**Kick-off: heavy floor-mounted robot arm**

Our dealers, who build welding, press-tending and palletising cells, keep losing jobs where the gripper and workpiece are too heavy for our present range. We need a six-axis industrial robot arm for 165 kg. We plan 300 a year at a middle price: dealers compare quotes, but a stopped line costs their customers more than the arm does.

Targets:
- Payload 165 kg, its centre of mass up to 200 mm ahead of the tool face and 100 mm off the tool axis.
- Reach 2.5 m, measured horizontally from the vertical axis to the wrist centre.
- At least 300° of turn about the vertical axis.
- At least 100°/s on the three main axes and 150°/s on the wrist axes.
- Return to a taught point within 0.1 mm.
- Arm no heavier than 1,350 kg. Its base, connectors included, stands on a 1.1 m square plinth.
- With the wrist straight, the last 500 mm must enter a fixture opening 320 mm square.
- ISO 10218-1 applies. The main axes' travel must stay limited even at full speed and load.
- Factory air at 5 to 45 °C, with dust and splashed coolant.
- Dealers must be able to change any motor on site without taking the arm down.

Given interfaces: tool face to ISO 9409-1-125-6-M10; concrete floor; our separate control cabinet on three-phase 400 V, with six servo drives and safety functions. Customers need electrical signals and 6 bar air near the forearm.

We mill, turn, grind, cut gears (but can't grind their teeth), paint and assemble in-house, and buy from foundries, forges, plate and sheet-metal shops, plastics moulders, heat treaters and the usual drive and hydraulics suppliers.

---

**Holding 165 kg at arm's length**

The load weighs 1,619 N. Its centre can lie 420 mm ahead of the wrist centre (220 mm of hand plus 200) and 100 mm aside, so 432 mm away.

I put the shoulder 370 mm ahead of the vertical axis, because at 350 mm the reach would fall 20 mm short, then a link arm of 1,150 mm. The forearm is 990 mm long and runs 220 mm above the elbow, which makes 1,014 mm from elbow to wrist. With the link arm at its forward limit of 76° and the wrist level with the elbow, the load's lever about the shoulder is 1,116 + 1,014 + 432 = 2,562 mm, or 4.1 kN m. The arm's own weight adds about 5.6 kN m by my mass estimates. That makes 9.7 kN m standing still.

A 7.3 kW servo gives 35 N m. Through a 165:1 reducer that is 5.8 kN m before losses, and the reducer is rated at 4.9. One answer is a drive twice the size, which adds mass to the turntable and has to be started and stopped too. The other is a counterbalance. I take the counterbalance.

A coil spring is the simple form. I want a pull that is nearly flat, 23.2 kN rising to 26.5 kN over 177 mm of stroke. A spring that flat would have to be compressed by 1.4 m, and a steeper one falls behind in mid-travel. Gas-loaded oil does it in a cylinder of 50 mm bore with a 30 mm rod and two one-litre accumulators. Fully forward, 211 bar on 1,257 mm² pulls 26.5 kN on a 194 mm lever, which is 5.1 kN m. At 5 °C the gas pulls about 5% less, which leaves 4.9. I charge for that cold morning, at 20 °C with gas at 164 bar and oil at 185: with 5% less in it, the shoulder would then be some 3% over its rating. The line of pull passes close to the shoulder axis when the arm is upright, so it helps in both directions of lean.

The shoulder drive is left with about 4.6 kN m of its 4.9, and with 4.8 at 5 °C. Before losses the motor then gives 29 of its 35 N m. That is thin.

The elbow carries about 3.5 kN m of 3.7 rated, through 141:1. The vertical axis carries no weight in torque, but its reducer sees about 12.7 kN m of tilt standing still, against 20.6 allowed. At the shoulder's peak it is 12.25 + 5.1 = 17.4, and the weight on 370 mm adds 12.7 - 9.7 = 3.0, which makes 20.4. Speeding the arm upward adds over 1 more, so the cabinet must cap the shoulder's peak torque below 12.25.

**One arm on one side**

A forked link arm would share the side loads, but it needs a second bearing at each end and closes off the side where I want the motors and hoses. I use one hollow arm on one side, and the reducers' own bearings carry the joints. The shoulder pays for it. The counterbalance pulls 246 mm beside the bearings (26.5 kN × 0.246 m = 6.5 kN m, and 7.7 at a hot day's 250 bar), and the peak torque of the vertical axis can add 9.8. Together that is up to 17.5 kN m, so this reducer gets taper rollers good for 18.

Base, turntable, link arm, elbow housing, forearm and wrist castings are ductile iron, sand-cast. At 300 a year, patterns pay, and hollow boxes with bosses come out in one piece where a weldment would need many plates. In return I give draft, 3 mm of machining stock, and openings that hold the cores. Seats that must line up are bored in one setting where they can be.

**Three drives through one wrist**

Motors at the wrist would be simplest. The three weigh 31.5 kg, and moving them out there from the elbow adds about 0.3 kN m at a shoulder that has 0.1 to spare. They would also not enter the fixture. So they sit over the elbow, behind its gear case, and drive three nested shafts with ground ends of 45, 30 and 15 mm.

The outer shaft turns the wrist's roll through a reducer in the drum. The middle one turns the wrist's bend through a 21:40 bevel pair. The inner one goes round the bend axis through two mitre pairs and a spur pair to the tool flange. The controller has to cancel the coupling between them.

Overall ratios are 101.5, 105 and 74. The first two axes hold about 0.74 kN m of 0.96 rated, some 7 N m at motors of 12. The tool axis holds 1,619 N × 0.1 m = 162 N m of 500.

Spur gears are 16MnCr5, hobbed and case-hardened, with only the bores ground. We can't grind flanks here, so each tooth is thinned to leave room for hardening movement. The motor pinions slide on by hand and are clamped by an end screw, so no press bears on a motor's bearings. Bevel gears are bought and lapped, and each pair is set with shims.

Most other round parts are turned from C45, and 42CrMo4 where a pin takes the load. Cover plates are laser-cut. The battery hood is moulded ABS from a plain two-plate mould. Motors, cycloidal reducers, bearings, seals and accumulators are bought.

**Stopping a swinging arm**

A rigid stop on the vertical axis would have to take the whole arm at full speed. I put a pin under the turntable, 290 mm out, against the nose of a ring clamped round the base. The ring slips at 72 kN × 0.29 m = 21 kN m, twice the drive's peak of 9.8, and turns the energy into heat. Afterwards it is loosened and set straight again.

The shoulder and elbow have small polyurethane buffers. These take a run at jogging speed. Anything faster must be braked by the cabinet's safe axis limits.

The oil has its own limit. A fast stroke on a hot day should reach 250 bar, which gives 101 MPa in the barrel at its thinnest free wall. A disc bursts at 300 bar, below the accumulators' 330.

**Cables, assembly and service**

The harness, 45 mm thick, rises through an 88 mm sleeve in the vertical axis, which also keeps it out of the oil. It then runs inside the link arm. Loops of 1,300 and 1,200 mm in corrugated conduit give the shoulder and elbow their slack. No wires go past the elbow housing. Four sockets on its front face bring out signals and air.

The turntable takes its reducer and the base first. Shoulder reducer, link arm and motor follow. Forearm, shafts and wrist are built on a bench and bolted to the elbow housing by twenty M12 screws, so a dealer can exchange forearm and wrist as one unit. The counterbalance is pinned in and charged late, and the harness comes last.

**What holds and what doesn't**

- Payload: to be tested. Every axis stays within its rated torque, but on estimated masses the elbow has only 5% in hand, and the shoulder 2% at 5 °C, where it holds 9.7 - 4.9 = 4.8 kN m of 4.9. The first arm must be weighed and its motor current measured.
- Reach: met, with nothing over. The links add up to 2,534 mm, but the shoulder stops at 76°, so the wrist centre gets to 370 + 1,116 + 1,014 = 2,500 mm. The tool face gets to 2,720.
- Turn: met, 350°.
- Main axis speeds: 110 to 130°/s by ratio, with motors at about 3,050 of 3,500 rpm. To be tested at full stretch and 5 °C, where lifting at 100°/s takes 4.8 kN m × 1.75 rad/s = 8.4 kW from the 7.3 kW shoulder motor. Its maker must allow that overload, or a larger motor is needed.
- Wrist speeds: 170 to 280°/s by ratio, at up to 3,450 rpm. To be tested, because that is above the speed at which these motors give full power.
- Return within 0.1 mm: to be tested. The hobbed gears are the doubt: 0.15 mm of play at the vertical axis's 135 mm gear radius, through 31:1, is already 0.1 mm at the tool face. That pair needs less play, with flanks ground outside.
- Mass: about 1,190 kg, estimated; to be weighed.
- Plinth: met, about 0.92 × 0.85 m with connectors.
- Fixture opening: met, 279 mm wide and 242 high.
- Travel limits: missed on the vertical axis. The slipping ring is to be tested, and with the counterbalance's pull at 250 bar and the drive braking too, the blow can tilt the shoulder reducer by 7.7 + 21 + 9.8 = 38.5 kN m, past its 18. Slipping sooner isn't enough: set as low as the drive's own peak, the ring still leaves 7.7 + 9.8 + 9.8 = 27.3 kN m. The load alone, stopped at 30.8 kN m / 2,490 kg m² = 12.4 rad/s², also tilts the elbow reducer by 165 × 12.4 × 2.93 × 1.45 = 8.7 kN m, past its 7.05, and the wrist's roll reducer, 0.64 m from the load, by 3.8, past its 2.45. Before release the reducers' maker must say what they bear in a rare blow, and the ring must be set to suit, or stronger reducers found. Missed by the shoulder and elbow stops alone, which rely on the cabinet. Its safe axis limits must brake the loaded arm from full speed before it touches a buffer; to be tested.
- ISO 10218-1 as a whole: to be tested together with the cabinet.
- Dust, coolant and temperature: lip seals at the turning gaps and O-rings or sealant at the fixed joints; to be tested.
- Motor change: met. All six come off from outside, once the axis is propped against weight and counterbalance, because the brake leaves with the motor, and its oil is drained.
- ISO tool face (six M10 on 125 mm, pilot 160 mm), 400 V, signals and air: met.
- Concrete floor: the feet have eight holes for M24 anchors, whose pull in an emergency stop must be worked out.
- Life without stoppages: not shown. Reducers, gears and bearings must be reckoned on a dealer's real cycle.
- Price: not costed.

Two tight spots remain. Leaning far back, the shoulder loop lies against the vertical axis's motor. At full bend the hand clears the wrist's neck by only about 2 mm. A clamp must move to free the loop, and the bend must end sooner, so that rough castings can't touch.

The model below has no answer yet to the blow on the shoulder, elbow and wrist roll reducers. No arm should leave us before that is settled.

design.py (build123d, millimetres) builds the pieces and their assembly, and ends with product, the parts list, where each made piece names the folder of its shop programs. Its other words: bodies: what moves as one, the first standing still; joins: how the copies of a body hold; joints: a tree, each at 0 in the pose drawn; loops: pins that close a linkage; couples: gears, screws, belts and cables; cables: drawn only; order: each copy with the way it comes from, and how far; show: about six seconds of the product at work; stands: false if it is held, hung or bolted down; mounted: what a wall, door or bench holds; slings: cloth or cord fast to two bodies; yearly: how many are made in a year; spec: the ratings, loads, sizes and flows of such a product; drives: what moves each axis; tools: tool points with their payload. Part 1 of 5:

FILE: design.py
"""Six-axis industrial robot arm: 165 kg payload, 2.5 m reach, in-line wrist, hydropneumatic counterbalance."""

import math
from collections import namedtuple
from functools import cache

from build123d import *


X, Y, Z = Vector(1, 0, 0), Vector(0, 1, 0), Vector(0, 0, 1)
BASED = (Align.CENTER, Align.CENTER, Align.MIN)
FLIP = Rot(180, 0, 0)
CUT = Mode.SUBTRACT


def polar(radius, angle):
    return radius * math.cos(math.radians(angle)), radius * math.sin(math.radians(angle))


def site(x, y, z, normal):
    """A place whose own z is the given axis."""
    return Plane((x, y, z), x_dir=Y if normal.X else X, z_dir=normal).location


def circle(radius, count, start=0):
    return tuple(polar(radius, start + 360 * k / count) for k in range(count))


def arcs(radius, count, step, middles):
    """Groups of evenly spaced spots on one circle."""
    return tuple(polar(radius, middle + step * (k - (count - 1) / 2)) for middle in middles for k in range(count))


def clusters(inner, outer, pitch, count):
    """Three clusters of screws in two rows, one over each post of a reducer's carrier."""
    return tuple(spot for radius, row in ((inner, count - 2), (outer, count)) for spot in arcs(radius, row, math.degrees(pitch / radius), (0, 120, 240)))


def corners(width, height):
    return tuple((a * width / 2, b * height / 2) for a in (-1, 1) for b in (-1, 1))


def spread(place, spots, z=0):
    return [place * Pos(x, y, z) for x, y in spots]


# ---------------------------------------------------------------- axes
SHOULDER_X, SHOULDER_Z = 370, 690  # axis 2, ahead of axis 1 and above the floor
LINK_LENGTH = 1150  # axis 2 to axis 3
LEAN = 17
ELBOW_RISE = 220  # axis 3 up to axis 4
FOREARM_LENGTH = 990  # axis 3 to the wrist centre
HAND_LENGTH = 220  # wrist centre to the tool face
SHOULDER_BACK, SHOULDER_FORWARD = 64, 76  # from upright
ELBOW_UP, ELBOW_DOWN = 100, 74  # from square to the link arm

LINK = Pos(SHOULDER_X, 0, SHOULDER_Z) * Rot(0, -LEAN, 0)  # z along the link arm
ELBOW = Pos((LINK * Pos(0, 0, LINK_LENGTH)).position)
ARM = ELBOW * Pos(0, 0, ELBOW_RISE)
WRIST = ARM * Pos(FOREARM_LENGTH, 0, 0)

# ---------------------------------------------------------------- shop practice
STOCK = 3  # machining stock on castings
DRAFT = 1
FLAT_CORNER = 10  # what the end mill leaves in the corners of a milled face
LEAD_IN = 1  # chamfer at the mouth of every seat
EDGE_BREAK = 0.5  # chamfer on the cut edges that a hand meets
PLAY, WIDE_PLAY = 0.04, 0.16  # a pilot is so much under its bore; wide from 150 across
CLOSE_PLAY = 0.02  # the pilots between a motor and its reducer, bored in one set-up, which together keep a sun within 0.03 of the middle
PRESS = 0.02  # a pressed shaft is so much over its bore
PUSH_FIT = 0.01  # play of a keyed gear that goes on by hand, so that no bearing takes a press's force; its end screw clamps it
JOURNAL, PIN_JOURNAL = 0.006, 0.017  # a bearing's seat on a shaft, k5, and on the counterbalance's pins, m5
SEAL_CONE = 15  # degrees; the lead-in over which a seal is fitted
SQUEEZE = 0.5  # seals are drawn free, so far into what they press on
OIL_CORD, OIL_GROOVE = 2, 3  # O-rings of the gear rooms: cord, and the groove's width
BACKLASH = 0.03  # a tooth is thinned by this share of its module
COARSE = {3: 0.5, 4: 0.7, 5: 0.8, 6: 1, 8: 1.25, 10: 1.5, 12: 1.75, 16: 2, 20: 2.5}
CLEARANCE = {3: 3.4, 4: 4.5, 5: 5.5, 6: 6.6, 8: 9, 10: 11, 12: 13.5, 16: 17.5}
CAP_HEAD = {3: (5.5, 2.5), 4: (7, 3), 5: (8.5, 4), 6: (10, 5), 8: (13, 6), 10: (16, 8), 12: (18, 10), 16: (24, 14)}  # ISO 4762: head, key
KEYS = {4: (4, 2.5), 6: (6, 3.5), 10: (8, 5)}  # DIN 6885 by width: height, depth in the shaft
CLAMP_HOLE = 9  # takes the screws that hold a large casting on the machine's table
PORT = (10, 1)  # oil ports M10 x 1
SET_SCREW_LENGTH, SET_SCREW_THREAD = 8, 12  # the thread that is left at the bottom of a deep set screw's hole
DOWEL_D, DOWEL_OUT = 8, 8  # clocks each output flange
DOWEL_SLOT = 10  # length of the slot for a dowel that only clocks what a pilot or a first dowel locates
ZERO_PIN, ZERO_DEPTH = 6, 8  # an axis is zeroed, as drawn, where a gauge enters two reamed holes, one on each side of its joint
EYE_BOLTS = {12: 21, 16: 27, 20: 30}  # DIN 580 by thread: the length of the shank

# ---------------------------------------------------------------- bought drives
# Ball, needle and roller bearings: bore, outside, width.
B6004, B6005, B6006, B6202, B6906, B6909 = (20, 42, 12), (25, 47, 12), (30, 55, 13), (15, 35, 11), (30, 47, 9), (45, 68, 12)
B6811, B6814, B6824, HK1612, NKIA5902, B22207 = (55, 72, 9), (70, 90, 10), (120, 150, 16), (16, 22, 12), (15, 28, 18), (35, 72, 28)
HOUSING = {22: 21.98, 28: 27.995, 35: 34.995, 47: 47.008, 55: 54.995, 68: 67.995, 72: 71.976, 90: 89.993}  # the bores of their outer rings: K6; 22, a drawn cup's, is N6; 47 floats in H6; 72 is N7
SLEEVE_SEAL, ROOT_SEAL, DRUM_SEAL, NECK_SEAL, INNER_SEAL, HAND_SEAL = (100, 120, 12), (45, 62, 8), (55, 70, 8), (35, 50, 7), (16, 22, 4), (70, 85, 8)
ROD_SEAL, ROD_WIPER, PISTON_SEAL, GUIDE_RING = (30, 40, 7), (30, 38, 5), (40, 50, 7), (46.9, 50, 4)
MITRE_SHIM, WHEEL_SHIM = (15, 21, 1), (20, 28, 1)  # picked from the measured seat and the distance marked on each bevel gear
FLOAT_SHIM = (15, 21, 1.5)  # before the inner shaft's rear bearing; picked from 1 to 2 for an end float of 0.05 to 0.15
END_WASHER, MITRE_WASHER, GEAR_WASHER, LOCK_WASHER = (6.4, 18, 1.6), (6.4, 17, 3), (8.4, 23, 4), (17, 25.4, 3.4)
PINION_WASHER = (8.5, 34, 6)  # spans the wide bore of pinion 1
NECK_WASHER, COLLAR = (45, 55, 3), (30.04, 36, 3)  # the shoulders of a 6006's outer and inner ring, which must reach past its corners of radius 1

# Two-stage cycloidal reducers. z = 0 is the output face; front, seat and length are measured back from it.
# rated: torque, and tilt: the moment that the main bearings allow, in N m. An input that no motor shaft carries has two bearings in the unit.
Reducer = namedtuple("Reducer", "flange_d flange_t seat front body_d collar_d carrier_d length sun_d bore case_screw case_spots carrier_screw carrier_spots dowel ratio rated tilt kg bearing")
REDUCER_1 = Reducer(440, 22, 93, 8, 370, 370, 330, 121, 128, 104, 12, circle(204, 24, 7.5), 16, clusters(110, 140, 34, 4), polar(140, 60), 31, 3900, 20600, 78, B6824)
# Reducer 2 has taper roller main bearings: the counterbalance's pull beside it and the peak torque of axis 1 tilt it with up to 17500 N m.
REDUCER_2 = Reducer(354, 22, 51, 15, 308, 296, 270, 122, 50, 0, 12, circle(165, 32), 16, clusters(62, 90, 27, 4), polar(100, 60), 165, 4900, 18000, 65, None)
REDUCER_3 = Reducer(332, 22, 98, 8, 280, 254, 220, 135, 50, 0, 12, circle(155, 16), 12, clusters(70, 94, 24, 5), polar(94, 60), 141, 3700, 7050, 42, None)
REDUCER_4 = Reducer(242, 20, 53, 4, 196, 194, 172, 80, 60, 44, 8, arcs(110, 6, 9, (45, 135, 225, 315)), 10, arcs(76, 6, 13, (90, 270)), polar(76, 0), 70, 960, 2450, 15, B6811)
REDUCER_5 = Reducer(230, 14, 30, 5, 180, 176, 150, 60, 30, 0, 8, circle(103, 16), 8, clusters(46, 63, 17, 5), polar(60, 60), 53, 960, 2000, 9.5, B6005)
REDUCER_6 = Reducer(200, 14, 24, 4, 156, 160, 136, 56, 24, 0, 8, circle(89, 16), 8, arcs(52, 2, 22, range(30, 360, 60)), polar(48, 60), 65, 500, 1660, 7, B6004)
RING_PINS = 40
CASE_4_TACKS = circle(110, 4)  # small screws between the groups hold reducer 4 while these go in

# AC servo motors with brake and absolute encoder. z = 0 is the mounting face. plugs: (behind the face, diameter, height over the axis).
Motor = namedtuple("Motor", "side flange_t length notch pilot_d circle_d screw shaft_d shaft_l key cap_d cap_l plugs kg")
MAIN_MOTOR = Motor(180, 16, 300, 40, 114.3, 200, 12, 35, 65, 10, 100, 24, ((232, 48, 173), (268, 22, 116)), 29)
WRIST_MOTOR = Motor(130, 12, 165, 28, 110, 145, 8, 22, 56, 6, 88, 32, ((96, 34, 104), (144, 26, 86)), 11)
ROLL_MOTOR = Motor(130, 12, 145, 28, 110, 145, 8, 22, 32, 6, 88, 24, ((52, 34, 104), (98, 26, 86)), 9.5)
MOTOR_PILOT, SHAFT_THREAD = 4, (8, 19)  # each shaft is k5, and tapped in its end

# Spur gears. z runs from start to end, and teeth lie between face[0] and face[1].
# beyond: the bore's steps past shaft_end, as (diameter, where it ends); the first is a ledge that stops on the shaft's end.
# All are case-hardened to 60 HRC. The hardest worked, pinion 1, has a flank pressure of 840 MPa at peak torque, where the case endures 1450.
# Their flanks are finish-hobbed with backlash to spare for the quench, and not ground
Gear = namedtuple("Gear", "module teeth start end face hub_d bore key shaft_end beyond", defaults=(0, ()))
LEDGE_BORES, LEDGE_T = {35: 26, 22: 16}, 3  # by the motor's shaft, to whose end a screw and washer clamp a pinion's ledge


def pinion(module, teeth, start, face, hub_d, motor):
    ledge = (LEDGE_BORES[motor.shaft_d], motor.shaft_l + LEDGE_T)
    pocket = [(GEAR_WASHER[1] + 2, face[1])] * (face[1] > ledge[1])
    return Gear(module, teeth, start, face[1], face, hub_d, motor.shaft_d + JOURNAL + PUSH_FIT, motor.key, motor.shaft_l, (ledge, *pocket))


PINION_1 = pinion(2.5, 24, 11, (41, 68), 52, MAIN_MOTOR)
PINION_4 = pinion(2, 40, 8, (70, 88), 40, WRIST_MOTOR)
PINION_5 = pinion(2, 48, 8, (40, 59), 40, WRIST_MOTOR)
PINION_6 = pinion(2, 29, 6, (22, 39), 40, ROLL_MOTOR)
WHEEL_4 = Gear(2, 58, 0, 40, (25, 40), 64, 45 + JOURNAL - PRESS, 4, 23, ((41, 40 - B6006[2]), (HOUSING[B6006[1]], 40)))
WHEEL_5 = Gear(2, 50, 0, 29, (14, 29), 44, 30 + JOURNAL - PRESS, 4, 16, ((26, 29 - B6202[2]), (HOUSING[B6202[1]], 29)))
WHEEL_6 = Gear(2, 33, 0, 18, (3, 18), 21, 15 + JOURNAL - PRESS, 4)
HAND_GEAR = Gear(2, 42, 0, 18, (6, 18), 21, 15 + JOURNAL - PRESS, 4)
HAND_PULLERS, HAND_WINDOW = circle(17, 2), 10  # threads M6 to draw a hand gear off, and the holes through which its cartridge is unscrewed
CENTRE_GEAR = Gear(2.5, 108, 0, 24, (0, 24), 0, 120, 0)
CENTRE_WEB, CENTRE_RIM_D, CENTRE_SPOTS = 14, 240, circle(70, 6)

# Bevel gears of module 2, which a gear maker cuts and laps to drawing. The origin is the apex; the hub runs from front to back.
# fit: how much wider the bore is than its shaft. puller: the size, radius and depth of two threads by which it is drawn off.
Bevel = namedtuple("Bevel", "teeth mate face hub_d front back bore fit puller")
BEVEL_MODULE = 2
MITRE = Bevel(22, 22, 10, 26, 15, 30, 15, PUSH_FIT, (3, 10.3, 7))
BEVEL_PINION = Bevel(21, 40, 10, 45, None, 82, 30, -PRESS, None)
BEVEL_WHEEL = Bevel(40, 21, 10, 40, 25, 44, 20, PUSH_FIT, (5, 15, 10))
PULLER_GROOVE = (40, 70, 5)  # round the bevel pinion's hub, for a split puller: diameter, start, width
MITRE_TIP = 45.5  # topped, to pass through the wrist's neck
MITRE_SEAT = MITRE.back + MITRE_SHIM[2]
PINION_SEAT_AT = 39  # the inner shaft's pilot bearing lies in the bevel pinion: needles take the mitre's side force, balls its thrust

# ---------------------------------------------------------------- base
FOOT_T, FOOT_RELIEF, BASE_PLATE_R = 35, 4, 350
FOOT = [(250, -178), (418, -186, 20), (510, -58, 60), (518, 0), (510, 58, 60), (418, 186, 20), (250, 178)]  # along a diagonal
FOOT_ANGLES = (45, 135, 225, 315)
FOOT_PAD_AT, FOOT_PAD = 420, (110, 250)  # machined sole
ANCHORS, ANCHOR_D, PIN_AT = [(420, -90), (420, 90)], 25, 495  # M24 anchor bolts and locating pins
DECK_Z, DECK_UNDER, BASE_TOP = 262, 234, 318  # the deck that carries reducer 1
BASE_CONE = [(0, 30), (346, 30), (346, 36), (327, 37, 20), (207, 236, 12), (207, 258, 6), (226, 264, 4), (225, BASE_TOP + STOCK), (200, BASE_TOP + STOCK), (196, DECK_Z + 5, 6), (0, DECK_Z + 5)]
BASE_ROOM = [(0, -20), (308, -20), (308, 30, 20), (187, DECK_UNDER - STOCK, 8), (0, DECK_UNDER - STOCK)]
BASE_WALL = 18
SUMP, DRAIN, DRAIN_AT = (144, 3), (16, 1.5), (64, 207, 60, 246)  # a gallery in the deck leads from the sump to a plug outside: from and to radius, angle, height
# Axis 1 is stopped, 0.65 degrees past its limits, by a pin under the turntable that meets the nose of a ring clamped round the base
# The ring's screw pulls 100 kN, so that it slips at 21000 N m: twice the drive's peak, with 72 kN and 480 MPa in the pin.
# Slipping, it takes up the 6.4 kJ of the stretched and loaded arm at full speed in 17.5 degrees; then it is loosened and set straight again.
STOP_1_R, STOP_PIN_Z, STOP_SHANK, STOP_TIP = 290, 327, (40, 45, 10), (26, 20)  # shank: diameter, length in and out of its boss
STOP_BOSS = (36, 38, 382)  # how far it reaches behind and beside the pin, and its top
STOP_RING, STOP_RING_Z, STOP_RING_SLIT, SLIT_ANGLE = (442, 460, 40), 274, 4, 135
STOP_NOSE = [(200, 90), (213, 86), (276, 9, 14), (300, 9, 3)]  # half of it
STOP_EAR, STOP_SCREW_R = [(195, 96), (207, 98), (234, 40), (262, 40, 3)], 247
ZERO_1_Z = (247, 340)
NICHE_X, NICHE_Z, NICHE_W = 192, 92, 160  # the pocket in the front of the cone
DUCT_X, DUCT_W = -425, 352  # connector housing
DUCT_SIDE = [(DUCT_X, 0), (-150, 0), (-150, 145), (-312, 290, 20), (DUCT_X, 290)]
DUCT_ROOM = [(DUCT_X + 16, 22), (-150, 22), (-150, 122), (-320, 274, 10), (DUCT_X + 16, 274)]
DUCT_WINDOW, DUCT_PLATE, DUCT_PLATE_DROP, DUCT_PLATE_Z, PLATE_T = (280, 206), (340, 276), 14, 165, 5
DUCT_SPOTS = [(x, y) for x in (-156, 11, 156) for y in (-141, 113)]
SLEEVE_BORE, SLEEVE_COLLAR, SLEEVE_TOP, SLEEVE_NOSE = 88, (110, 6), 460, 93  # keeps the harness out of the oil

# Heavy-duty rectangular connectors, sizes 16 B and 6 B: body length, width and height, screw pitches, reach of the latches, panel cut-out.
Socket = namedtuple("Socket", "length width height pitch latch cut_out")
BASE_SOCKET = Socket(93, 44, 46, (103, 32), 22, (82, 35))
LARGE_SOCKET, SMALL_SOCKET = Socket(60, 54, 48, (70, 32), 13, (48, 35)), Socket(60, 44, 38, (70, 32), 9, (48, 35))
BASE_SOCKET_SPOTS = [(116, 62), (46, 62), (-24, 62)]  # motors 4 to 6, motors 1 to 3, signals and air
HOOD, HOOD_AT, HOOD_WALL, HOOD_EARS, EAR_T = (150, 100, 62), (80, -90), 3, 14, 4  # over the battery board
HOOD_SLOPE = 24  # its upper edge falls away from the swing of the latches
HOOD_CORNER, HOOD_EDGE = 7, 1.5 * HOOD_WALL  # outside radii; those inside are one wall less
HOOD_SPOTS = corners(HOOD[0] - HOOD_EARS, 60)
BOARD, BOARD_CORNER, BOARD_SPOTS, STANDOFF = (110, 64, 1.6), 2, corners(100, 54), 6
CELL_SPOTS, CELL_PEGS, PEG_D = [(-26, -18), (-26, 2)], [(2.75, 6), (49.23, -6)], 2.64  # two AA holders, Keystone 2460
BOARD_PORT = (0, 38, 10)  # the leads' hole through the plate
PLATE_EARTH, BASE_EARTH = (-90, -10), Pos(-390, 120, DUCT_SIDE[-1][1])  # earth screws M5, inside the plate and on its housing

# Rubber-lined clamps that hold the harness at each end of a twist or loop: bore, and from the middle to the foot
COLUMN_BUNDLE, ARM_BUNDLE = 45, 37
BASE_CLIP, TABLE_CLIP = (COLUMN_BUNDLE, 85), (COLUMN_BUNDLE, 60)
SHOULDER_CLIP, LINK_CLIP, ELBOW_CLIP = (ARM_BUNDLE, 52), (ARM_BUNDLE, 77), (ARM_BUNDLE, 48)
CLIP_STUD, CLIP_BOSS_R = (8, 10), 14  # thread, and its length in the casting
BASE_CLIP_AT, TABLE_CLIP_Z, SHOULDER_CLIP_AT, ELBOW_CLIP_AT = (-328, -46), 600, (185, 36, 745), (-130, 75)
SHOULDER_CLIP_LEAN, UPPER_CLIP_DIP = 10, 60  # degrees back from upright, and down from square to the link arm
# The clamps of a loop also hold its conduit: two ribs of a socket lie in the corrugations, and a trumpet lets it out on a radius
CONDUIT_D, CONDUIT_SOCKET, CONDUIT_RIBS, TRUMPET = 46, (10, 30), (16, 24), (55, 115)  # socket: from and to; trumpet: its end, and radius

# ---------------------------------------------------------------- turntable
SKIRT_Z, SKIRT_R, DISC_R = 325, 243, 297
TABLE_SECTION = [(0, SKIRT_Z - STOCK), (215, SKIRT_Z - 6), (SKIRT_R, SKIRT_Z - 1), (SKIRT_R, 356, 5), (DISC_R, 366, 3), (DISC_R, 384, 5), (212, 394, 20), (162, 448, 8), (148, 451, 6), (96, 520, 14), (0, 534)]
GEAR_ROOF, SEAL_Z = 428, 431
GEAR_ROOM = [(0, 300), (217, 300), (217, 352), (182, 352), (182, 388), (143, GEAR_ROOF, 6), (57, GEAR_ROOF), (57, 441), (52, 441), (52, 460), (0, 460)]
DOME_ROOM = [(0, 452), (124, 452, 4), (84, 506, 10), (48, 511), (48, 560), (0, 560)]
TABLE_WALL = 17
MOTOR_1_X = -PINION_1.module * (PINION_1.teeth + CENTRE_GEAR.teeth) / 2
MOTOR_1_Z, DOME_BACK = 466, -68
PEDESTAL = [(-275, 380), (-60, 380), (-60, MOTOR_1_Z + 4), (-275, MOTOR_1_Z + 4)]
PEDESTAL_W = 116
LIFT_LUG = [(-205, 400), (-110, 400), (-110, 490, 22), (-150, 490, 20), (-205, 472, 8)]
LIFT_RAMP = [(-186, 374), (-112, 374), (-112, 440, 8), (-186, 440, 8)]
LIFT_Y, RAMP_Y, LIFT_AT = -128, -205, (-128, 468)
PIVOT_X, PIVOT_Z, PIVOT_Y, PIVOT_R = -450, 631, -228, 62  # the counterbalance's rear pin
PIVOT_END_R, PIVOT_BACK = PIVOT_R - 3, 44  # its boss: the radius at the pin, and the y of the far end
BRACKET_SIDE = [(-455, 590), (-283, 376), (-235, 376), (-272, 470), (-284, 570, 60), (-328, 674, 50), (-455, 692)]
BRACKET_PLAN = [(-520, -218), (-425, -218), (-230, -112), (-230, 118), (-520, 30)]
BRACKET_ROOM = [(-455, 614), (-292, 412, 4), (-282, 412), (-301, 566, 40), (-340, 658, 34), (-455, 674)]
WEB_SIDE = [(22, 386), (258, 386), (504, 556), (SHOULDER_X, 800), (225, 812), (106, 650), (22, 512, 20)]
WEB_END = [(-56, 380), (132, 380), (32, 570, 120), (32, 900), (-56, 900)]
WEB_ROOM = [(40, 456), (150, 440), (205, 408), (250, 408), (330, 470), (270, 520), (195, 590), (140, 660), (40, 505)]
WEB_WINDOW, BRACKET_WINDOW = (140, 505, 56), (-345, 585, 60)  # core prints on the far side
SHOULDER_R, SHOULDER_FACE, SHOULDER_REAR, SHOULDER_PORT = 192, -56, 60, 220
SHOULDER_SECTION = [(0, SHOULDER_FACE), (SHOULDER_R - 1, SHOULDER_FACE, 4), (SHOULDER_R, 0), (SHOULDER_R - 1, 32, 6), (146, SHOULDER_REAR + STOCK), (0, SHOULDER_REAR + STOCK)]
GAUGE_SPOTS = [(0, y) for y in (-26, -8, 10)]  # on top of the housing, for the gauge that sets the zero of axis 2
BRACKET_SPOTS = [(0, -124), (0, -100)]  # threads on top of the pivot's boss, for the user's cable holder
STOP_ANGLE, STOP_R, STOP_Y, STOP_BLOCK = -33, 203, -108, (46, 36)  # stops axis 2: forward with its own buffer, backward on that of the hub
# The buffers of axes 2 and 3 take a run at jogging speed; faster runs are braked by the cabinet's safe axis limits before they get there.
BUFFER, ELBOW_BUFFER = (34, 20, 8, 16), (30, 20, 8, 16)  # diameter, height, stud, stud's length
MOTOR_2_Y, MOTOR_FLANGE_D, MOTOR_FLANGE_T, MOTOR_FLANGE_SPOTS = 95, 276, 20, circle(121, 8, 22.5)

# ---------------------------------------------------------------- link arm (x across it, z along it)
LINK_PARTING, LINK_WALL = -266, 14
LINK_FLOOR = 72  # where its hollow begins
HEAD_R, WAIST, WAIST_Z = 146, 105, 640  # half widths
LINK_OUTER = [(-338, 0), (-426, 750), (-408, LINK_LENGTH)]  # (y, z) on the arc of the outer face
LINK_INNER = [(-94, 0), (-204, 566), (-238, 990)]
HEAD_FACE, HEAD_FLOOR, HEAD_RECESS_R = -238, -293, 131
OUTER_EDGE, INNER_EDGE = 20, 10
POCKET_R, POCKET_RIB, POCKET_FLOOR, POCKET_SPOT = 124, 28, -345, 21
HUB_FACE, HUB_END, HUB_DISC = -195, -72, (153, -207)
HUB_SECTION = [(0, HUB_DISC[1]), (HUB_DISC[0], HUB_DISC[1], 2), (HUB_DISC[0] + 1, HUB_FACE), (184, HUB_FACE, 3), (184, -160), (171, HUB_END + STOCK), (132, HUB_END + STOCK), (131, -82), (0, -82)]
HUB_ROOM = [(0, -189), (156, -189, 10), (148, -122, 12), (0, -122)]
FOOT_TRIM = [(160, -40), (200, -40), (200, 10), (160, 10)]  # keeps the foot's front corner inside the hub's cone, which the stop block passes
LEVER, LEVER_ANGLE, EAR_R, FLARE_Z = 194, 182, 50, 260
LEVER_AT = polar(LEVER, LEVER_ANGLE)
ARCH_OUTER = [(200, 16), (70, 52), (-15, 50), (-87, 18), (-143, -32)]
ARCH_INNER = [(200, -22), (70, 46), (-50, 54), (-104, 14), (-143, -32)]
FORK_Y, FORK_GAP = -270, 50
FORK_SLOT = [(-134, -90), (-134, 10, 20), (-172, 60, 30), (-172, 220), (-300, 220), (-300, -90)]
HUB_LUGS = [(60, -176, HUB_END + STOCK), (251, -160, -112)]  # angle of the middle, from and to y
HUB_LUG = (150, 212, 30)  # from and to radius, width
HUB_RAMP_ANGLE, HUB_RAMP = 262, [(146, -39), (211, -39), (205, -64, 8), (138, -106), (122, -94)]  # backs the lower lug, and carries the buffer beside it
HUB_BUFFER_AT = (194, -90)  # radius and y
ELBOW_STOP, ELBOW_STOP_Y = [(72, 950), (112, 972), (118, 930), (92, 918)], -186
# Axis 3 is stopped both ways by buffers on posts, 1.5 degrees past its limits: the angle of the lug's face there, and the buffer's foot along and across it
ELBOW_POSTS, ELBOW_POST, ELBOW_BUFFER_Y = [(-60, 194, -22), (190, 197, 53)], (40, 42), -204
ZERO_3 = 135  # where the gauge stands on the head
OVAL, OVAL_T, OVAL_PITCH, OVAL_PORT = (114, 46), 4, 84, (56, 24)
OVAL_PADS = [(255, -391), (880, -427)]  # z, y
# A split cable entry frame on a pad opposite each oval plate; it seals and grips ten cables
ENTRY, ENTRY_SPOTS, ENTRY_PITCH, CABLE_WINDOW = (147, 58, 17), corners(130, 32), 21, (112, 46)
ENTRY_Y, ENTRY_PAD, ENTRY_PAD_H, ENTRY_PAD_X, LINK_CLIP_X, LINK_EARTH_Y = (-139, -231), (170, 66), 28, -7, -83, 20

# ---------------------------------------------------------------- elbow housing (origin on axis 3)
RING_R, RING_FACE, RING_BACK, MOTOR_3_Y = 175, -222, -179, -126
ELBOW_SECTION = [(0, RING_FACE), (RING_R, RING_FACE), (RING_R + 1, RING_BACK), (169, RING_BACK + 3), (167, -138, 8), (0, -138)]
ELBOW_LUGS = [[(-28, 160), (60, 150), (30, 186, 30), (16, 224, 5), (-26, 224, 5)], [(160, 42), (196, 52, 4), (200, 86, 6), (150, 104, 40), (120, 110)]]
LUG_BAND = (188, 24, 86)  # joins the two lugs: radius, from and to angle
CHEEK = [(0, 140), (140, 60), (180, 97), (180, 236), (135, 238, 30), (35, 200)]
CHEEK_Y, CHEEK_T = -181, 22
CHEEK_RIBS, RIB_SLOPE, RIB = [(72, 210), (138, 180), (156, 149)], 24, (112, 16, 10)
BOX_FRONT, BOX_BACK, BOX_W = 232, 113, 286
BOX_SIDE = [(BOX_BACK, -158), (BOX_FRONT, -74), (BOX_FRONT, 98), (BOX_BACK, 98)]
BOX_ROOM = [(127, -131), (218, -67, 10), (218, 84, 10), (127, 84, 10)]
CASE_W, CASE_TOP, CASE_CORNER, CASE_WALL = 272, 358, 45, 12
BAND, BAND_X = (286, 366, 26), 135  # width, top, corner of the motor flange
CASE_ROOM_X, CASE_FLOOR, CASE_MOUTH = (133, 203), 100, 190
CASE_PAD = (110, 6)  # width and height of the pad on top
ARM_FACE, MOTORS_X = BOX_FRONT + 1, 112
MOTOR_SPAN = 67  # motors 4 and 5, each side of the forearm's axis
MOTOR_RISE = math.sqrt((PINION_4.module * (PINION_4.teeth + WHEEL_4.teeth) / 2) ** 2 - MOTOR_SPAN**2)
MOTOR_DROP = PINION_6.module * (PINION_6.teeth + WHEEL_6.teeth) / 2
SOCKET_PLATE, SOCKET_PLATE_AT, SOCKET_WINDOW = (192, 146), (41, 7), (136, 104)
SOCKET_PLATE_SPOTS = corners(174, 128) + ((0, -64), (0, 64))
LARGE_SOCKET_SPOTS, SMALL_SOCKET_SPOTS = [(-44, 30), (44, 30)], [(-44, -36), (44, -36)]
CABLE_GLAND_SPOTS = [(172, 30), (172, -30)]  # x, z on the far side

# ---------------------------------------------------------------- forearm (origin over axis 3, on axis 4)
ROOT_R, ROOT_T, ROOT_SPOTS, SPIGOT = 135, 22, circle(116, 20), 9
FLARE_R, TUBE_R, TUBE_WALL, DRUM_R, DRUM_X = 105, 76, 11, 121, 661
SADDLES, SADDLE = (376, 516), (24, 96, 85)  # x; length, width, top
WRIST_FACE = -221  # from the wrist centre
DRUM_FACE = FOREARM_LENGTH + WRIST_FACE - REDUCER_4.seat
ROOT_X = ARM_FACE - SPIGOT
# Nested shafts: stock, bore, ground ends, and the ends' distances behind the wrist centre.
Shaft = namedtuple("Shaft", "stock bore d front rear front_l rear_l")
WHEEL_4_AT, WHEEL_5_AT, WHEEL_6_AT = (FOREARM_LENGTH - x for x in (ROOT_X - 1, 182, 153))
OUTER_SHAFT = Shaft(46, 35, 45, 306, WHEEL_4_AT + WHEEL_4.shaft_end, 34, 52)
MIDDLE_SHAFT = Shaft(31, 21, 30, PINION_SEAT_AT + NKIA5902[2], WHEEL_5_AT + WHEEL_5.shaft_end, 164 + COLLAR[2], 30 + COLLAR[2])
CONE_COLLAR, CONE_AT = (21, 8), 3  # the pilot bearing's shoulder: outside and length, and how far inside it the race's lead-in cone starts
INNER_SHAFT = Shaft(17, 0, 15, MITRE.front + 1, WHEEL_6_AT + WHEEL_6.end - 0.5, 41 + CONE_AT, 28.5 + FLOAT_SHIM[2])
NEEDLE_AT = 115  # the inner shaft's second bearing, and the seal behind it, lie in the middle shaft
BULKHEAD = (655, 667)  # keeps the oil of reducer 4 out of the tube

# ---------------------------------------------------------------- wrist and hand (origin at the wrist centre)
WRIST_FLANGE_R, WRIST_FLANGE_T, WRIST_RIM, WRIST_FLAT = 92, 22, 3, 84
NECK_CONE = [(64, -192), (60, -168, 12), (24, -141), (0, -141)]
BLADE = [(-185, -40), (-150, -56, 40), (-104, -92), (0, -92), (0, 31), (-110, 31), (-185, 40)]  # thin, so that the hand can fold back
BLADE_H, NECK_BEARING_AT, FIXED_BEARING_AT = 28.5, BEVEL_PINION.back, -WRIST_FACE - B6006[2]
SIDE_Y, CARTRIDGE_Y, CENTRE_R, PITCH_RING_R, ZERO_5 = -128, 32, 49, 115, 236
CROSS_X = HAND_GEAR.module * HAND_GEAR.teeth  # the cross shaft in the hand
ROLL_X, HAND_R = 195, 100
HAND_CONE = [(0, 53), (22, 54, 6), (97, 106.5, 5), (HAND_R, 111.5)]
HAND_PAD, HAND_PAD_Y, HAND_RELIEF = (120, 169, 64), -102, (119, -48)
TRAIN_R, TRAIN_WALL, TRAIN_Y, TRAIN_FLOOR, TRAIN_CORE = 56, 9, (34, 88), 57, 64  # the gear case on the far side of the hand
TRAIN_SPOTS = tuple((x + dx, z) for x, angles in ((0, (90, 150, 210, 270)), (CROSS_X, (90, 40, -40, -90))) for dx, z in (polar(51.5, a) for a in angles))
COVER_T = 3
# Each gear shaft runs in a cartridge. The wrist's is also the trunnion on which the hand's far side is borne
CARTRIDGE_D, CARTRIDGE_PILOT, CARTRIDGE_ENDS, CARTRIDGE_TOP, CARTRIDGE_SPOTS = B6814[0], 48, (28, 68), 63, circle(29, 6, 30)
GEAR_BEARINGS_AT = (MITRE_SEAT, 52)
SIDE_R, SIDE_FACE, SIDE_TIP, SIDE_W = 92, -150, 154, 128
SIDE_SPOTS, SIDE_SEAT, SIDE_DOWELS = [(137, z) for z in (-52, -26, 26, 52)], -126, [(137, -39), (137, 39)]
SIDE_PULLERS = [(14, SIDE_FACE, -18), (137, -137, 0)]  # threads by which it is drawn off its dowels
# Tool face ISO 9409-1-125-6-M10: pilot 160 h8, recess 80 H7, dowel hole 10 H7
TOOL_D, TOOL_PILOT, TOOL_RECESS, TOOL_CIRCLE, TOOL_STEP = 164, 160, 80, 125, 8

# ---------------------------------------------------------------- counterbalance (origin at its rear pin, x along the rod)
# Nitrogen at 164 bar; oil is filled to 185 bar with the link arm upright, both at 20 C. Fully forward it has 211 bar, 26.5 kN and 5100 N m
# A fast stroke at 55 C gives 250 bar; a disc bursts at 300, under the 330 that the accumulators allow.
PIVOT = Vector(PIVOT_X, FORK_Y, PIVOT_Z)
ROD_PIN = (LINK * Pos(LEVER_AT[0], FORK_Y, LEVER_AT[1])).position
BALANCER = Pos(PIVOT) * Rot(0, math.degrees(math.atan2(PIVOT.Z - ROD_PIN.Z, ROD_PIN.X - PIVOT.X)), 0)
PIN_SPAN = (ROD_PIN - PIVOT).length
EYE_R, EYE_W, EYE_NECK, EYE_SPOTS = 60, 70, (80, 37), circle(46, 4, 45)
ROD_EYE_R, ROD_EYE_W, ROD_EYE_NECK = 46, 42, (72, 18)
BARREL_D, BORE, ROD_D, ROD_LENGTH = 68, 50, 30, 415
ROD_FLATS = (27, 14)  # across and long; they hold the rod while piston and eye are tightened to 150 N m, and never enter the gland
HEAD_X, HEAD_D, HEAD_H, HEAD_BORE, HEAD_CROSS = (355, 425), 90, 84, 56, 398
PORT_ANGLE, PORT_AT = 35, (369, 64)
GLAND_IN, GLAND_T, GLAND_D, GLAND_NOSE, GLAND_SPOTS = 20, 10, 80, (44, 14), circle(34, 6)
PISTON_L, PISTON_PLAY, PISTON_SOCKET = 36, 0.4, 8  # it rides on its guide rings, and stays 30 clear of both welds
BONDED_SEAL, PORT_SEAL, ACCUMULATOR_SEAL = (16.7, 24, 1.5), (10.7, 16, 1.5), (22.7, 30, 2)  # bore, outside, thickness
ACCUMULATOR = [(0, -14), (11, -14), (11, 0), (20, 0), (20, 18), (68, 30, 45), (68, 164, 50), (15, 168), (15, 180, 3), (0, 180)]
BOOT = (58, 14, 4.5, 11)  # diameter, folds, their pitch and depth; unfolded it follows the stroke of 177
BOOT_CUFF, BOOT_WALL = 10, 0.8  # its length on the rod, and the wall of its folds
BOOT_CLAMP, ROD_CLAMP = (GLAND_NOSE[0] + 4 - SQUEEZE, 7), (BOOT[0] - 2 * BOOT[3] - SQUEEZE, 7)  # bore as closed, width


# ================================================================ features
def outline(points):
    """A face through (x, y) or (x, y, corner radius)."""
    with BuildSketch() as sketch:
        turn = sum(a[0] * b[1] - b[0] * a[1] for a, b in zip(points, [*points[1:], points[0]]))
        Polygon(*[p[:2] for p in (points if turn > 0 else points[::-1])], align=None)
        for x, y, radius in (p for p in points if len(p) > 2):
            fillet(sketch.vertices().sort_by_distance((x, y, 0))[0], radius)
    return sketch.sketch


def rounded(width, height, radius, x=0, y=0):
    return outline([(x + a * width / 2, y + b * height / 2, radius) for a, b in ((-1, -1), (1, -1), (1, 1), (-1, 1))])


def disc(diameter, x=0, y=0):
    with BuildSketch() as sketch:
        with Locations((x, y)):
            Circle(diameter / 2)
    return sketch.sketch


def ellipse(size):
    with BuildSketch() as sketch:
        Ellipse(size[0] / 2, size[1] / 2)
    return sketch.sketch


def sector(radius, start, end):
    with BuildSketch() as sketch:
        with BuildLine():
            arc = CenterArc((0, 0), radius, start, end - start)
            Polyline(arc @ 1, (0, 0), arc @ 0)
        make_face()
    return sketch.sketch


def slot(length, radius):
    with BuildSketch() as sketch:
        with Locations((length / 2, 0)):
            SlotCenterToCenter(length, 2 * radius)
    return sketch.sketch


def turned(points, place=Location(), mode=Mode.ADD):
    """Revolves (radius, height) about the z of a place."""
    revolve(place * Rot(90, 0, 0) * outline(points), Axis(place), mode=mode)


def prism(face, low, high, place=Location(), draft=0, parting=None, mode=Mode.ADD):
    """Extrudes a face along the z of a place; with draft it narrows both ways from the parting."""
    parting = low if parting is None else parting
    start = (place * Pos(0, 0, parting) * face).face()
    way = Plane(place).z_dir
    halves = [Solid.extrude_taper(start if end > parting else -start, way * (end - parting), draft) if draft else Solid.extrude(start, way * (end - parting)) for end in (low, high) if end != parting]
    add(halves[0].fuse(*halves[1:]) if halves[1:] else halves[0], mode=mode)


def across(face, y0, y1, draft=0, parting=None, mode=Mode.ADD):
    """Extrudes a face in (x, z) along y."""
    prism(face, -y1, -y0, site(0, 0, 0, -Y), draft, None if parting is None else -parting, mode)


def along(face, x0, x1, mode=Mode.ADD):
    """Extrudes a face in (y, z) along x."""
    prism(face, x0, x1, site(0, 0, 0, X), mode=mode)


def tube(bore, outside, low, high, edge=0.0):
    """The section of a ring, its four edges chamfered."""
    a, b = bore / 2, outside / 2
    if not edge:
        return [(a, low), (b, low), (b, high), (a, high)]
    inside = [(a + edge, high), (a, high - edge), (a, low + edge), (a + edge, low)] if bore else [(0, high), (0, low)]
    return [(b - edge, low), (b, low + edge), (b, high - edge), (b - edge, high), *inside]


def stepped(steps, start=0, edge=0.5, inside=False):
    """The flank of a turned piece from (diameter, where it ends), with a chamfer on each outside corner."""
    points, way = [], -1 if inside else 1
    for k, (d, end) in enumerate(steps):
        r = d / 2
        before = k == 0 or way * (d - steps[k - 1][0]) > 3 * edge
        after = k == len(steps) - 1 or way * (d - steps[k + 1][0]) > 3 * edge
        points += [(r - way * edge, start), (r, start + edge)] if before and r else [(r, start)]
        points += [(r, end - edge), (r - way * edge, end)] if after and r else [(r, end)]
        start = end
    return points


# A turned piece: its outside and its inside flank, both with z rising.
Section = namedtuple("Section", "outside inside")


def section(outside, inside=(), start=0, edge=0.5):
    return Section(stepped(outside, start, edge), stepped(inside or [(0, outside[-1][1])], start, edge, inside=True))


def cone_length(rise):
    return round(rise / math.tan(math.radians(SEAL_CONE)), 1)


def coned(flank, d, low=0, high=0):
    """A flank whose chamfers at one diameter become cones of so much rise, for a seal's lip to slide over."""
    r = d / 2
    k = [point[0] for point in flank].index(r)
    first, last = flank[k - 1][1], flank[k + 2][1]
    start = [(r - low, first), (r, first + cone_length(low))] if low else flank[k - 1 : k + 1]
    end = [(r, last - cone_length(high)), (r - high, last)] if high else flank[k + 1 : k + 3]
    return flank[: k - 1] + start + end + flank[k + 3 :]


def revolved(profile):
    turned(profile.outside + profile.inside[::-1])


def plain_turned(profile):
    with BuildPart() as piece:
        revolved(profile)
    return piece.part


ABOUT_X, ABOUT_Y = site(0, 0, 0, X), site(0, 0, 0, Y)

# Machined features, which the programs cut from the same lists. Each place's z points at the tool.
Drilling = namedtuple("Drilling", "place d depth tap tap_depth pitch ream countersink", defaults=(0, 0, 0, False, 0))
Seat = namedtuple("Seat", "name place d depth cast_d fit", defaults=(0, False))  # a round face or bore, its floor at the place; cast_d is open already
Mouth = namedtuple("Mouth", "name place d depth")  # the lead-in of a seat that is bored from its far end
Spigot = namedtuple("Spigot", "name place d outer_d depth")  # a face round a pilot
Underside = namedtuple("Underside", "name place d outer_d depth")  # the far side of a flange, cut from behind
Flat = namedtuple("Flat", "name place length width depth")
Recess = namedtuple("Recess", "name place d depth")  # a circlip's groove in a bore, its floor at the place
Groove = namedtuple("Groove", "name place d")  # for an O-ring of that bore, in the face at the place
DowelSlot = namedtuple("DowelSlot", "name place depth")  # in the face at the place, along its x
Rim = namedtuple("Rim", "name place d behind", defaults=(False,))  # the broken edge round a milled face; behind: the face looks away from the tool
Border = namedtuple("Border", "name place face")  # the same round any outline


def through(places, d, depth):
    return [Drilling(place, d, depth) for place in places]


def reamed(places, d, depth):
    return [Drilling(place, d, depth, ream=True) for place in places]


def tapped(places, size, engaged, pitch=0, depth=0):
    """Tapped 1.5 pitches past the screw's tip, and drilled 2 further."""
    lead = pitch or COARSE[size]
    thread = math.ceil(engaged + 1.5 * lead)
    return [Drilling(place, round(size - lead + 0.01, 1), depth or math.ceil(thread + 2 * lead), size, thread, pitch) for place in places]


def deburred(holes):
    """The same holes, their mouths broken by a countersink."""
    return [hole._replace(countersink=(hole.tap or hole.d) + 2 * EDGE_BREAK) for hole in holes]


def set_screw_holes(seat, wall):
    """Down through a thick wall to a set screw whose tip bears at the seat."""
    return through([seat * Pos(0, 0, wall)], CLEARANCE[8], wall - SET_SCREW_THREAD) + tapped([seat * Pos(0, 0, SET_SCREW_THREAD)], 8, SET_SCREW_THREAD + 1)


def drilled(holes):
    cutters = []
    for hole in holes:
        r = hole.d / 2
        widest = (hole.tap or hole.d) / 2
        mouth = [(hole.countersink / 2, 0), (widest, -EDGE_BREAK)] if hole.countersink else [(widest, 0)]
        mouth += [(widest, -hole.tap_depth), (r, -hole.tap_depth)] * bool(hole.tap)
        cutters.append(hole.place * drill_body(((0, 0), *mouth, (r, -hole.depth), (0, -hole.depth - 0.6 * r))))
    add(cutters, mode=CUT)


@cache
def drill_body(points):
    with BuildPart() as body:
        turned(list(points))
    return body.solid()


def milled(features):
    for f in features:
        if isinstance(f, Flat):
            prism(rounded(f.length, f.width, FLAT_CORNER), 0, f.depth, f.place, mode=CUT)
        elif isinstance(f, (Seat, Mouth)):
            r = f.d / 2
            mouth = [(r, f.depth - LEAD_IN), (r + LEAD_IN, f.depth)] if isinstance(f, Mouth) or f.fit else [(r, f.depth)]
            turned([(0, 0), (r, 0), *mouth, (0, f.depth)], f.place, CUT)
        elif isinstance(f, Spigot):
            r = f.d / 2
            turned([(r, 0), (f.outer_d / 2, 0), (f.outer_d / 2, f.depth), (r - LEAD_IN, f.depth), (r, f.depth - LEAD_IN)], f.place, CUT)
        elif isinstance(f, Recess):
            turned(tube(0, f.d, 0, f.depth), f.place, CUT)
        elif isinstance(f, Groove):
            turned(tube(f.d + OIL_CORD - OIL_GROOVE, f.d + OIL_CORD + OIL_GROOVE, SQUEEZE - OIL_CORD, 0), f.place, CUT)
        elif isinstance(f, DowelSlot):
            prism(key_face(DOWEL_D, DOWEL_SLOT), -f.depth, 0, f.place, mode=CUT)
        elif isinstance(f, Border):
            line = (f.place * f.face).face().outer_wire()
            near = [e for e in edges() if abs(Plane(f.place).to_local_coords(e @ 0.5).Z) < PLAY]
            chamfer([e for e in near if line.distance_to(e @ 0.5) < PLAY], EDGE_BREAK)
        elif isinstance(f, Rim):
            r, rise = f.d / 2, -EDGE_BREAK if f.behind else EDGE_BREAK
            turned([(r - 2 * EDGE_BREAK, rise), (r + EDGE_BREAK / 2, rise), (r + EDGE_BREAK / 2, -1.5 * rise)], f.place, CUT)
        else:
            turned(tube(f.d, f.outer_d, -f.depth, 0), f.place, CUT)


def machined(casting, rooms, features, holes):
    """A casting less its cores, milled and drilled."""
    with BuildPart() as piece:
        add(casting)
        if rooms:
            add(rooms, mode=CUT)
        milled(features)
        drilled(holes)
    return piece.part


def sunk(place, depth):
    return place * Pos(0, 0, -depth)


def case_face(reducer, place):
    """The face that a reducer's case flange is screwed to."""
    return sunk(place, reducer.seat)


def case_threads(reducer, place, length):
    return tapped(spread(case_face(reducer, place), reducer.case_spots), reducer.case_screw, length - reducer.flange_t)


def case_screws(reducer, place):
    return spread(case_face(reducer, place), reducer.case_spots, reducer.flange_t)


def carrier_holes(reducer, place, wall):
    """Clearance holes in the piece that lies on a carrier."""
    return through([p * FLIP for p in spread(place, reducer.carrier_spots)], CLEARANCE[reducer.carrier_screw], wall + 1)


def dowel_hole(reducer, place):
    return reamed([place * Pos(*reducer.dowel) * FLIP], DOWEL_D, DOWEL_OUT + 2)

def dowel_slot(reducer, place, axis):
    """A large carrier's dowel stands far from the middle, so it takes a radial slot, milled in one set-up with the seat."""
    x, y = reducer.dowel
    return DowelSlot(f"slot for the dowel of carrier {axis}", place * Pos(x, y) * Rot(0, 0, math.degrees(math.atan2(y, x))) * FLIP, DOWEL_OUT + 2)


def motor_spots(motor):
    return circle(motor.circle_d / 2, 4, 45)


def motor_threads(motor, face, length):
    """face: where the motor stands, its z toward the motor."""
    return tapped(spread(face, motor_spots(motor)), motor.screw, length - motor.flange_t)


def motor_groove(motor, face, axis):
    return Groove(f"O-ring groove of motor {axis}", face, round(motor.pilot_d + 6))


def motor_screws(motor, face):
    return spread(face, motor_spots(motor), motor.flange_t)


def ports(places, depth):
    return tapped(places, PORT[0], 9, PORT[1], depth)


def radial(x, radius, angle):
    """A place on a cylinder about x, looking outward; the angle runs from y to z."""
    return Rot(angle, 0, 0) * site(x, radius, 0, Y)


def around(y, radius, angle):
    """A place on a cylinder about y, looking outward; the angle runs from x to z."""
    return Rot(0, -angle, 0) * site(radius, y, 0, X)


def zero_holes(*places):
    return reamed(places, ZERO_PIN, ZERO_DEPTH)


def eye_bolt_holes(places, size):
    return tapped(places, size, EYE_BOLTS[size])


def socket_spots(socket):
    return corners(*socket.pitch)


def keyway(width, bore, low, high):
    height, depth = KEYS[width]
    top = bore / 2 + height - depth + 0.3
    prism(outline([(0, -width / 2), (top, -width / 2), (top, width / 2), (0, width / 2)]), low, high, mode=CUT)


def key_place(shaft_d, width, z):
    """The floor of a keyseat on the +x side of a shaft; its x runs along the shaft."""
    return Plane((shaft_d / 2 - KEYS[width][1], 0, z), x_dir=Z, z_dir=X).location


def key_face(width, length):
    return Pos((width - length) / 2, 0) * slot(length - width, width / 2)


def half_tooth(module, teeth, radius):
    """Half the angle of an involute tooth at a radius, in degrees."""
    pitch, pressure = module * teeth / 2, math.radians(20)
    angle = math.acos(min(1, pitch * math.cos(pressure) / radius))
    return math.degrees(module * (math.pi / 2 - BACKLASH) / (2 * pitch) + math.tan(pressure) - pressure - math.tan(angle) + angle)


def toothed(teeth, flank):
    """A wheel's outline, a tooth on +x, from three or four (radius, half angle) up one flank."""
    edges, step = [], 360 / teeth
    for middle in (k * step for k in range(teeth)):
        up, down = ([polar(r, middle + way * a) for r, a in flank] for way in (-1, 1))
        edges += [Edge.make_three_point_arc(*side[-3:]) for side in (up, down)]
        edges += [Edge.make_line(*side[:2]) for side in (up, down) if len(side) > 3]
        edges += [Edge.make_line(up[-1], down[-1]), Edge.make_line(down[0], polar(flank[0][0], middle + step - flank[0][1]))]
    return Face(Wire(edges))


def spur_teeth(gear):
    pitch = gear.module * gear.teeth / 2
    root, tip = pitch - 1.25 * gear.module, pitch + gear.module
    low = max(pitch * math.cos(math.radians(20)), root + 0.3 * gear.module)
    flank = [(r, half_tooth(gear.module, gear.teeth, r)) for r in (low, (low + tip) / 2, tip)]
    foot = (root, flank[0][1] + math.degrees(0.12 * gear.module / root))
    teeth = toothed(gear.teeth, [foot, *flank[:2], (tip + 0.5, half_tooth(gear.module, gear.teeth, tip + 0.5))])
    prism(Face(Wire.make_circle(tip + 2), [teeth.outer_wire()]), *gear.face, mode=CUT)


def in_mesh(driver, driver_teeth, place, teeth):
    """The place, turned about its own z until a gap of its wheel takes the driver's tooth."""
    angles, ways = [], []
    for own, other in ((driver, place), (place, driver)):
        plane = Plane(own)
        toward = plane.to_local_coords((other * Pos(0, 0, 10)).position)
        angles.append(math.degrees(math.atan2(toward.Y, toward.X)))
        ways.append(plane.z_dir.cross(plane.x_dir * toward.X + plane.y_dir * toward.Y).normalized())
    return place * Rot(0, 0, angles[1] - (180 + angles[0] * driver_teeth * ways[0].dot(ways[1])) / teeth)


# ================================================================ base
OUT_1 = site(0, 0, DECK_Z, -Z)
DUCT = site(DUCT_X, 0, DUCT_PLATE_Z, -X) * Rot(0, 0, 180)  # on the rear face; its y is up
FEET = [Rot(0, 0, angle) for angle in FOOT_ANGLES]
DECK_CLAMPS = spread(Pos(0, 0, DECK_Z + 5), circle(176, 4, 45))
FOOT_CLAMPS = [foot * Pos(PIN_AT, 0, FOOT_T) for foot in FEET]
BASE_SOLE = [Flat(f"foot {k + 1}", foot * site(FOOT_PAD_AT, 0, 0, -Z), *FOOT_PAD, STOCK) for k, foot in enumerate(FEET)]
BASE_UNDER = [Seat("screw seats under the deck", site(0, 0, DECK_UNDER, -Z), 316, STOCK, SLEEVE_SEAL[0] - 2 * STOCK)]
CARRIER_1_GROOVE = Groove("O-ring groove", Pos(0, 0, DECK_Z), 170)
BASE_DRAIN, SUMP_OUTLET = Rot(0, 0, DRAIN_AT[2]) * site(DRAIN_AT[1] + 1, 0, DRAIN_AT[3], X), Pos(*polar(DRAIN_AT[0], DRAIN_AT[2]), DECK_Z - SUMP[1])
BASE_CLIP_FOOT = site(*BASE_CLIP_AT, DUCT_ROOM[-1][1], -Z)
BASE_ABOVE = [
    Seat("top ring", Pos(0, 0, BASE_TOP), 456, STOCK + 1, 396),
    Spigot("stop ring's seat", Pos(0, 0, STOP_RING_Z), STOP_RING[0] - PLAY, 456, BASE_TOP - STOP_RING_Z),
    Seat("carrier seat", Pos(0, 0, DECK_Z), REDUCER_1.carrier_d, 5, SLEEVE_SEAL[0] - 2 * STOCK, True),
    Seat("sump", Pos(0, 0, DECK_Z - SUMP[1]), *SUMP, SLEEVE_SEAL[0] - 2 * STOCK),
    Seat("sleeve bore", Pos(0, 0, DECK_UNDER - STOCK - 1), SLEEVE_SEAL[0], DECK_Z - SUMP[1] - DECK_UNDER + STOCK + 1, SLEEVE_SEAL[0] - 2 * STOCK, True),
    CARRIER_1_GROOVE,
    dowel_slot(REDUCER_1, OUT_1, 1),
]
BASE_CLAMPS = through(DECK_CLAMPS, CLAMP_HOLE, 42) + deburred(through(FOOT_CLAMPS, CLAMP_HOLE, 42))
BASE_HOLES = (
    carrier_holes(REDUCER_1, OUT_1, DECK_Z - DECK_UNDER)
    + deburred(through([p for foot in FEET for p in spread(foot, ANCHORS, FOOT_T)], ANCHOR_D, FOOT_T + 1))
    + tapped(spread(DUCT, DUCT_SPOTS), 6, 16 - PLATE_T)
    + tapped([BASE_EARTH], 5, 6)
    + tapped([Pos(*BASE_CLIP_AT, DUCT_SIDE[-1][1])], CLIP_STUD[0], DUCT_SIDE[-1][1] - DUCT_ROOM[-1][1] + 1)
    + tapped([BASE_DRAIN], DRAIN[0], 11, DRAIN[1], DRAIN_AT[1] - DRAIN_AT[0] + 4)
    + through([SUMP_OUTLET], 10, 10)
    + deburred(eye_bolt_holes([foot * Pos(FOOT_PAD_AT, 0, FOOT_T) for foot in FEET], 20))  # the folded robot is lifted by its feet
    + zero_holes(site(0, DRAIN_AT[1], ZERO_1_Z[0], Y))
)


@cache
def base_casting():
    with BuildPart() as duct:
        prism(rounded(400, DUCT_W, 20, -290), FOOT_RELIEF, 300, draft=DRAFT)
        across(outline(DUCT_SIDE), -200, 200, mode=Mode.INTERSECT)
        fillet([e for e in duct.edges() if abs(e.center().Y) > 160 and e.center().Z > 200], 8)
    with BuildPart() as base:
        with BuildSketch() as plate:
            Circle(BASE_PLATE_R)
            for foot in FEET:
                add(foot * outline(FOOT))
            fillet([v for v in plate.vertices() if abs(Vector(v).length - BASE_PLATE_R) < 1], 40)
        extrude(Pos(0, 0, FOOT_RELIEF) * plate.sketch, FOOT_T - FOOT_RELIEF, taper=2)
        for foot in FEET:
            prism(rounded(FOOT_PAD[0] - 10, FOOT_PAD[1] - 10, 20, FOOT_PAD_AT), -STOCK, FOOT_RELIEF, foot, 5, FOOT_RELIEF)
        turned(BASE_CONE)
        add(duct.part)
        prism(rounded(300, NICHE_W, 10, NICHE_X + 150), NICHE_Z, 240, mode=CUT)
    return base.part


@cache
def base_rooms():
    with BuildPart() as rooms:
        turned(BASE_ROOM)
        prism(rounded(300, NICHE_W + 2 * BASE_WALL, 24, NICHE_X - BASE_WALL + 150), NICHE_Z - BASE_WALL, 240, mode=CUT)
        turned(tube(0, SLEEVE_SEAL[0] - 2 * STOCK, 200, DECK_Z + 40))
        across(outline(DUCT_ROOM), 20 - DUCT_W / 2, DUCT_W / 2 - 20)
        prism(rounded(*DUCT_WINDOW, 20), -30, 20, DUCT)
    return rooms.part


def make_base():
    return machined(base_casting(), base_rooms(), BASE_SOLE + BASE_UNDER + BASE_ABOVE, BASE_CLAMPS + BASE_HOLES)


SLIT = Rot(0, 0, SLIT_ANGLE)
STOP_SCREW, STOP_THREAD = (SLIT * site(STOP_SCREW_R, way * STOP_EAR[-1][1], STOP_RING[2] / 2, way * Y) for way in (-1, 1))
STOP_RING_BORE = Seat("bore", Location(), STOP_RING[0], STOP_RING[2], STOP_RING[0] - 4, True)
STOP_RING_HOLES = through([STOP_SCREW], CLEARANCE[16], STOP_EAR[-1][1]) + tapped([STOP_THREAD], 16, STOP_EAR[-1][1])


def both_sides(half):
    return outline(half + [(x, -y, *radius) for x, y, *radius in half[::-1]])


STOP_RING_OUTLINE = disc(STOP_RING[1]) + both_sides(STOP_NOSE) + SLIT * both_sides(STOP_EAR)
STOP_RING_EDGES = [Border("lower edge", FLIP, mirror(STOP_RING_OUTLINE, Plane.XZ)), Border("upper edge", Pos(0, 0, STOP_RING[2]), STOP_RING_OUTLINE)]


def stop_ring_face():
    with BuildSketch() as ring:
        add(STOP_RING_OUTLINE)
        Circle(STOP_RING_BORE.cast_d / 2, mode=CUT)
        add(SLIT * both_sides([(0, STOP_RING_SLIT / 2), (STOP_1_R, STOP_RING_SLIT / 2)]), mode=CUT)
    return ring.sketch


def make_stop_ring():
    with BuildPart() as ring:
        extrude(stop_ring_face(), STOP_RING[2])
        milled([*STOP_RING_EDGES, STOP_RING_BORE])
        drilled(STOP_RING_HOLES)
    return ring.part


# ================================================================ turntable
SHOULDER = Pos(SHOULDER_X, 0, SHOULDER_Z)
OUT_2_Y = SHOULDER_FACE + REDUCER_2.flange_t - REDUCER_2.seat
CASE_2 = SHOULDER * site(0, OUT_2_Y, 0, -Y)
MOTOR_1_FACE = Pos(MOTOR_1_X, 0, MOTOR_1_Z)
MOTOR_FLANGE = SHOULDER * site(0, SHOULDER_REAR, 0, Y)
PIVOT_FACE = site(PIVOT_X, PIVOT_Y, PIVOT_Z, -Y)
PIVOT_PIN = (50, 58)  # diameter and length in the bracket
STOP = SHOULDER * site(0, 0, 0, -Y) * Rot(0, 0, STOP_ANGLE) * Pos(STOP_R, 0, 0)
BLOCK_BUFFER = STOP * Pos(0, 0, -STOP_Y - 22) * Rot(-90, 0, 0) * Pos(0, 0, STOP_BLOCK[1] / 2)
PIVOT_LOCK = site(PIVOT_X - PIVOT_PIN[0] / 2, PIVOT_Y + PIVOT_PIN[1] / 2, PIVOT_Z, -X)
TABLE_CLIP_FOOT = site(TABLE_CLIP[1], 0, TABLE_CLIP_Z, -X)
SHOULDER_CLIP_FOOT = site(*SHOULDER_CLIP_AT, Y) * Rot(0, 0, 180 - SHOULDER_CLIP_LEAN)
STOP_PIN_SEAT = site(-STOP_1_R, 0, STOP_PIN_Z, -Z)
LIFT_POINT = site(LIFT_AT[0], LIFT_Y, LIFT_AT[1], -Y)
TABLE_PORTS = spread(Pos(0, 0, MOTOR_1_Z), [(-86, 102)])
DISC_CLAMPS = spread(Pos(0, 0, 392), [polar(274, a) for a in (70, 130, 250, 300)])
WEB_CLAMPS = [site(x, SHOULDER_FACE, z, -Y) for x, z in ((112, 580), (205, 530))]
CASE_1_Z = DECK_Z + REDUCER_1.seat
TABLE_UNDER = [
    Seat("skirt", site(0, 0, SKIRT_Z, -Z), 2 * SKIRT_R + 4, 7, 430),
    Seat("flange recess", site(0, 0, CASE_1_Z, -Z), REDUCER_1.flange_d + 2, CASE_1_Z - SKIRT_Z, REDUCER_1.body_d - 2 * STOCK),
    Seat("case pilot", site(0, 0, DECK_Z + REDUCER_1.length + 2, -Z), REDUCER_1.body_d, REDUCER_1.length - REDUCER_1.seat + 2, REDUCER_1.body_d - 2 * STOCK, True),
    Seat("sleeve seal", site(0, 0, SEAL_Z + SLEEVE_SEAL[2], -Z), SLEEVE_SEAL[1], SEAL_Z + SLEEVE_SEAL[2] - GEAR_ROOF, 104, True),
    Seat("stop pin's bore", sunk(STOP_PIN_SEAT, STOP_SHANK[1]), *STOP_SHANK[:2], 0, True),
    Rim("skirt's edge", site(0, 0, SKIRT_Z, -Z), 2 * SKIRT_R),
]
MOTOR_1_GROOVE = motor_groove(MAIN_MOTOR, MOTOR_1_FACE, 1)
TABLE_ABOVE = [
    Flat("motor 1 face", MOTOR_1_FACE * Pos(-1, 12, 0), 186, 212, 5),
    Seat("motor 1 pilot", sunk(MOTOR_1_FACE, MOTOR_PILOT + 2), MAIN_MOTOR.pilot_d, MOTOR_PILOT + 2, 76, True),
    MOTOR_1_GROOVE,
]
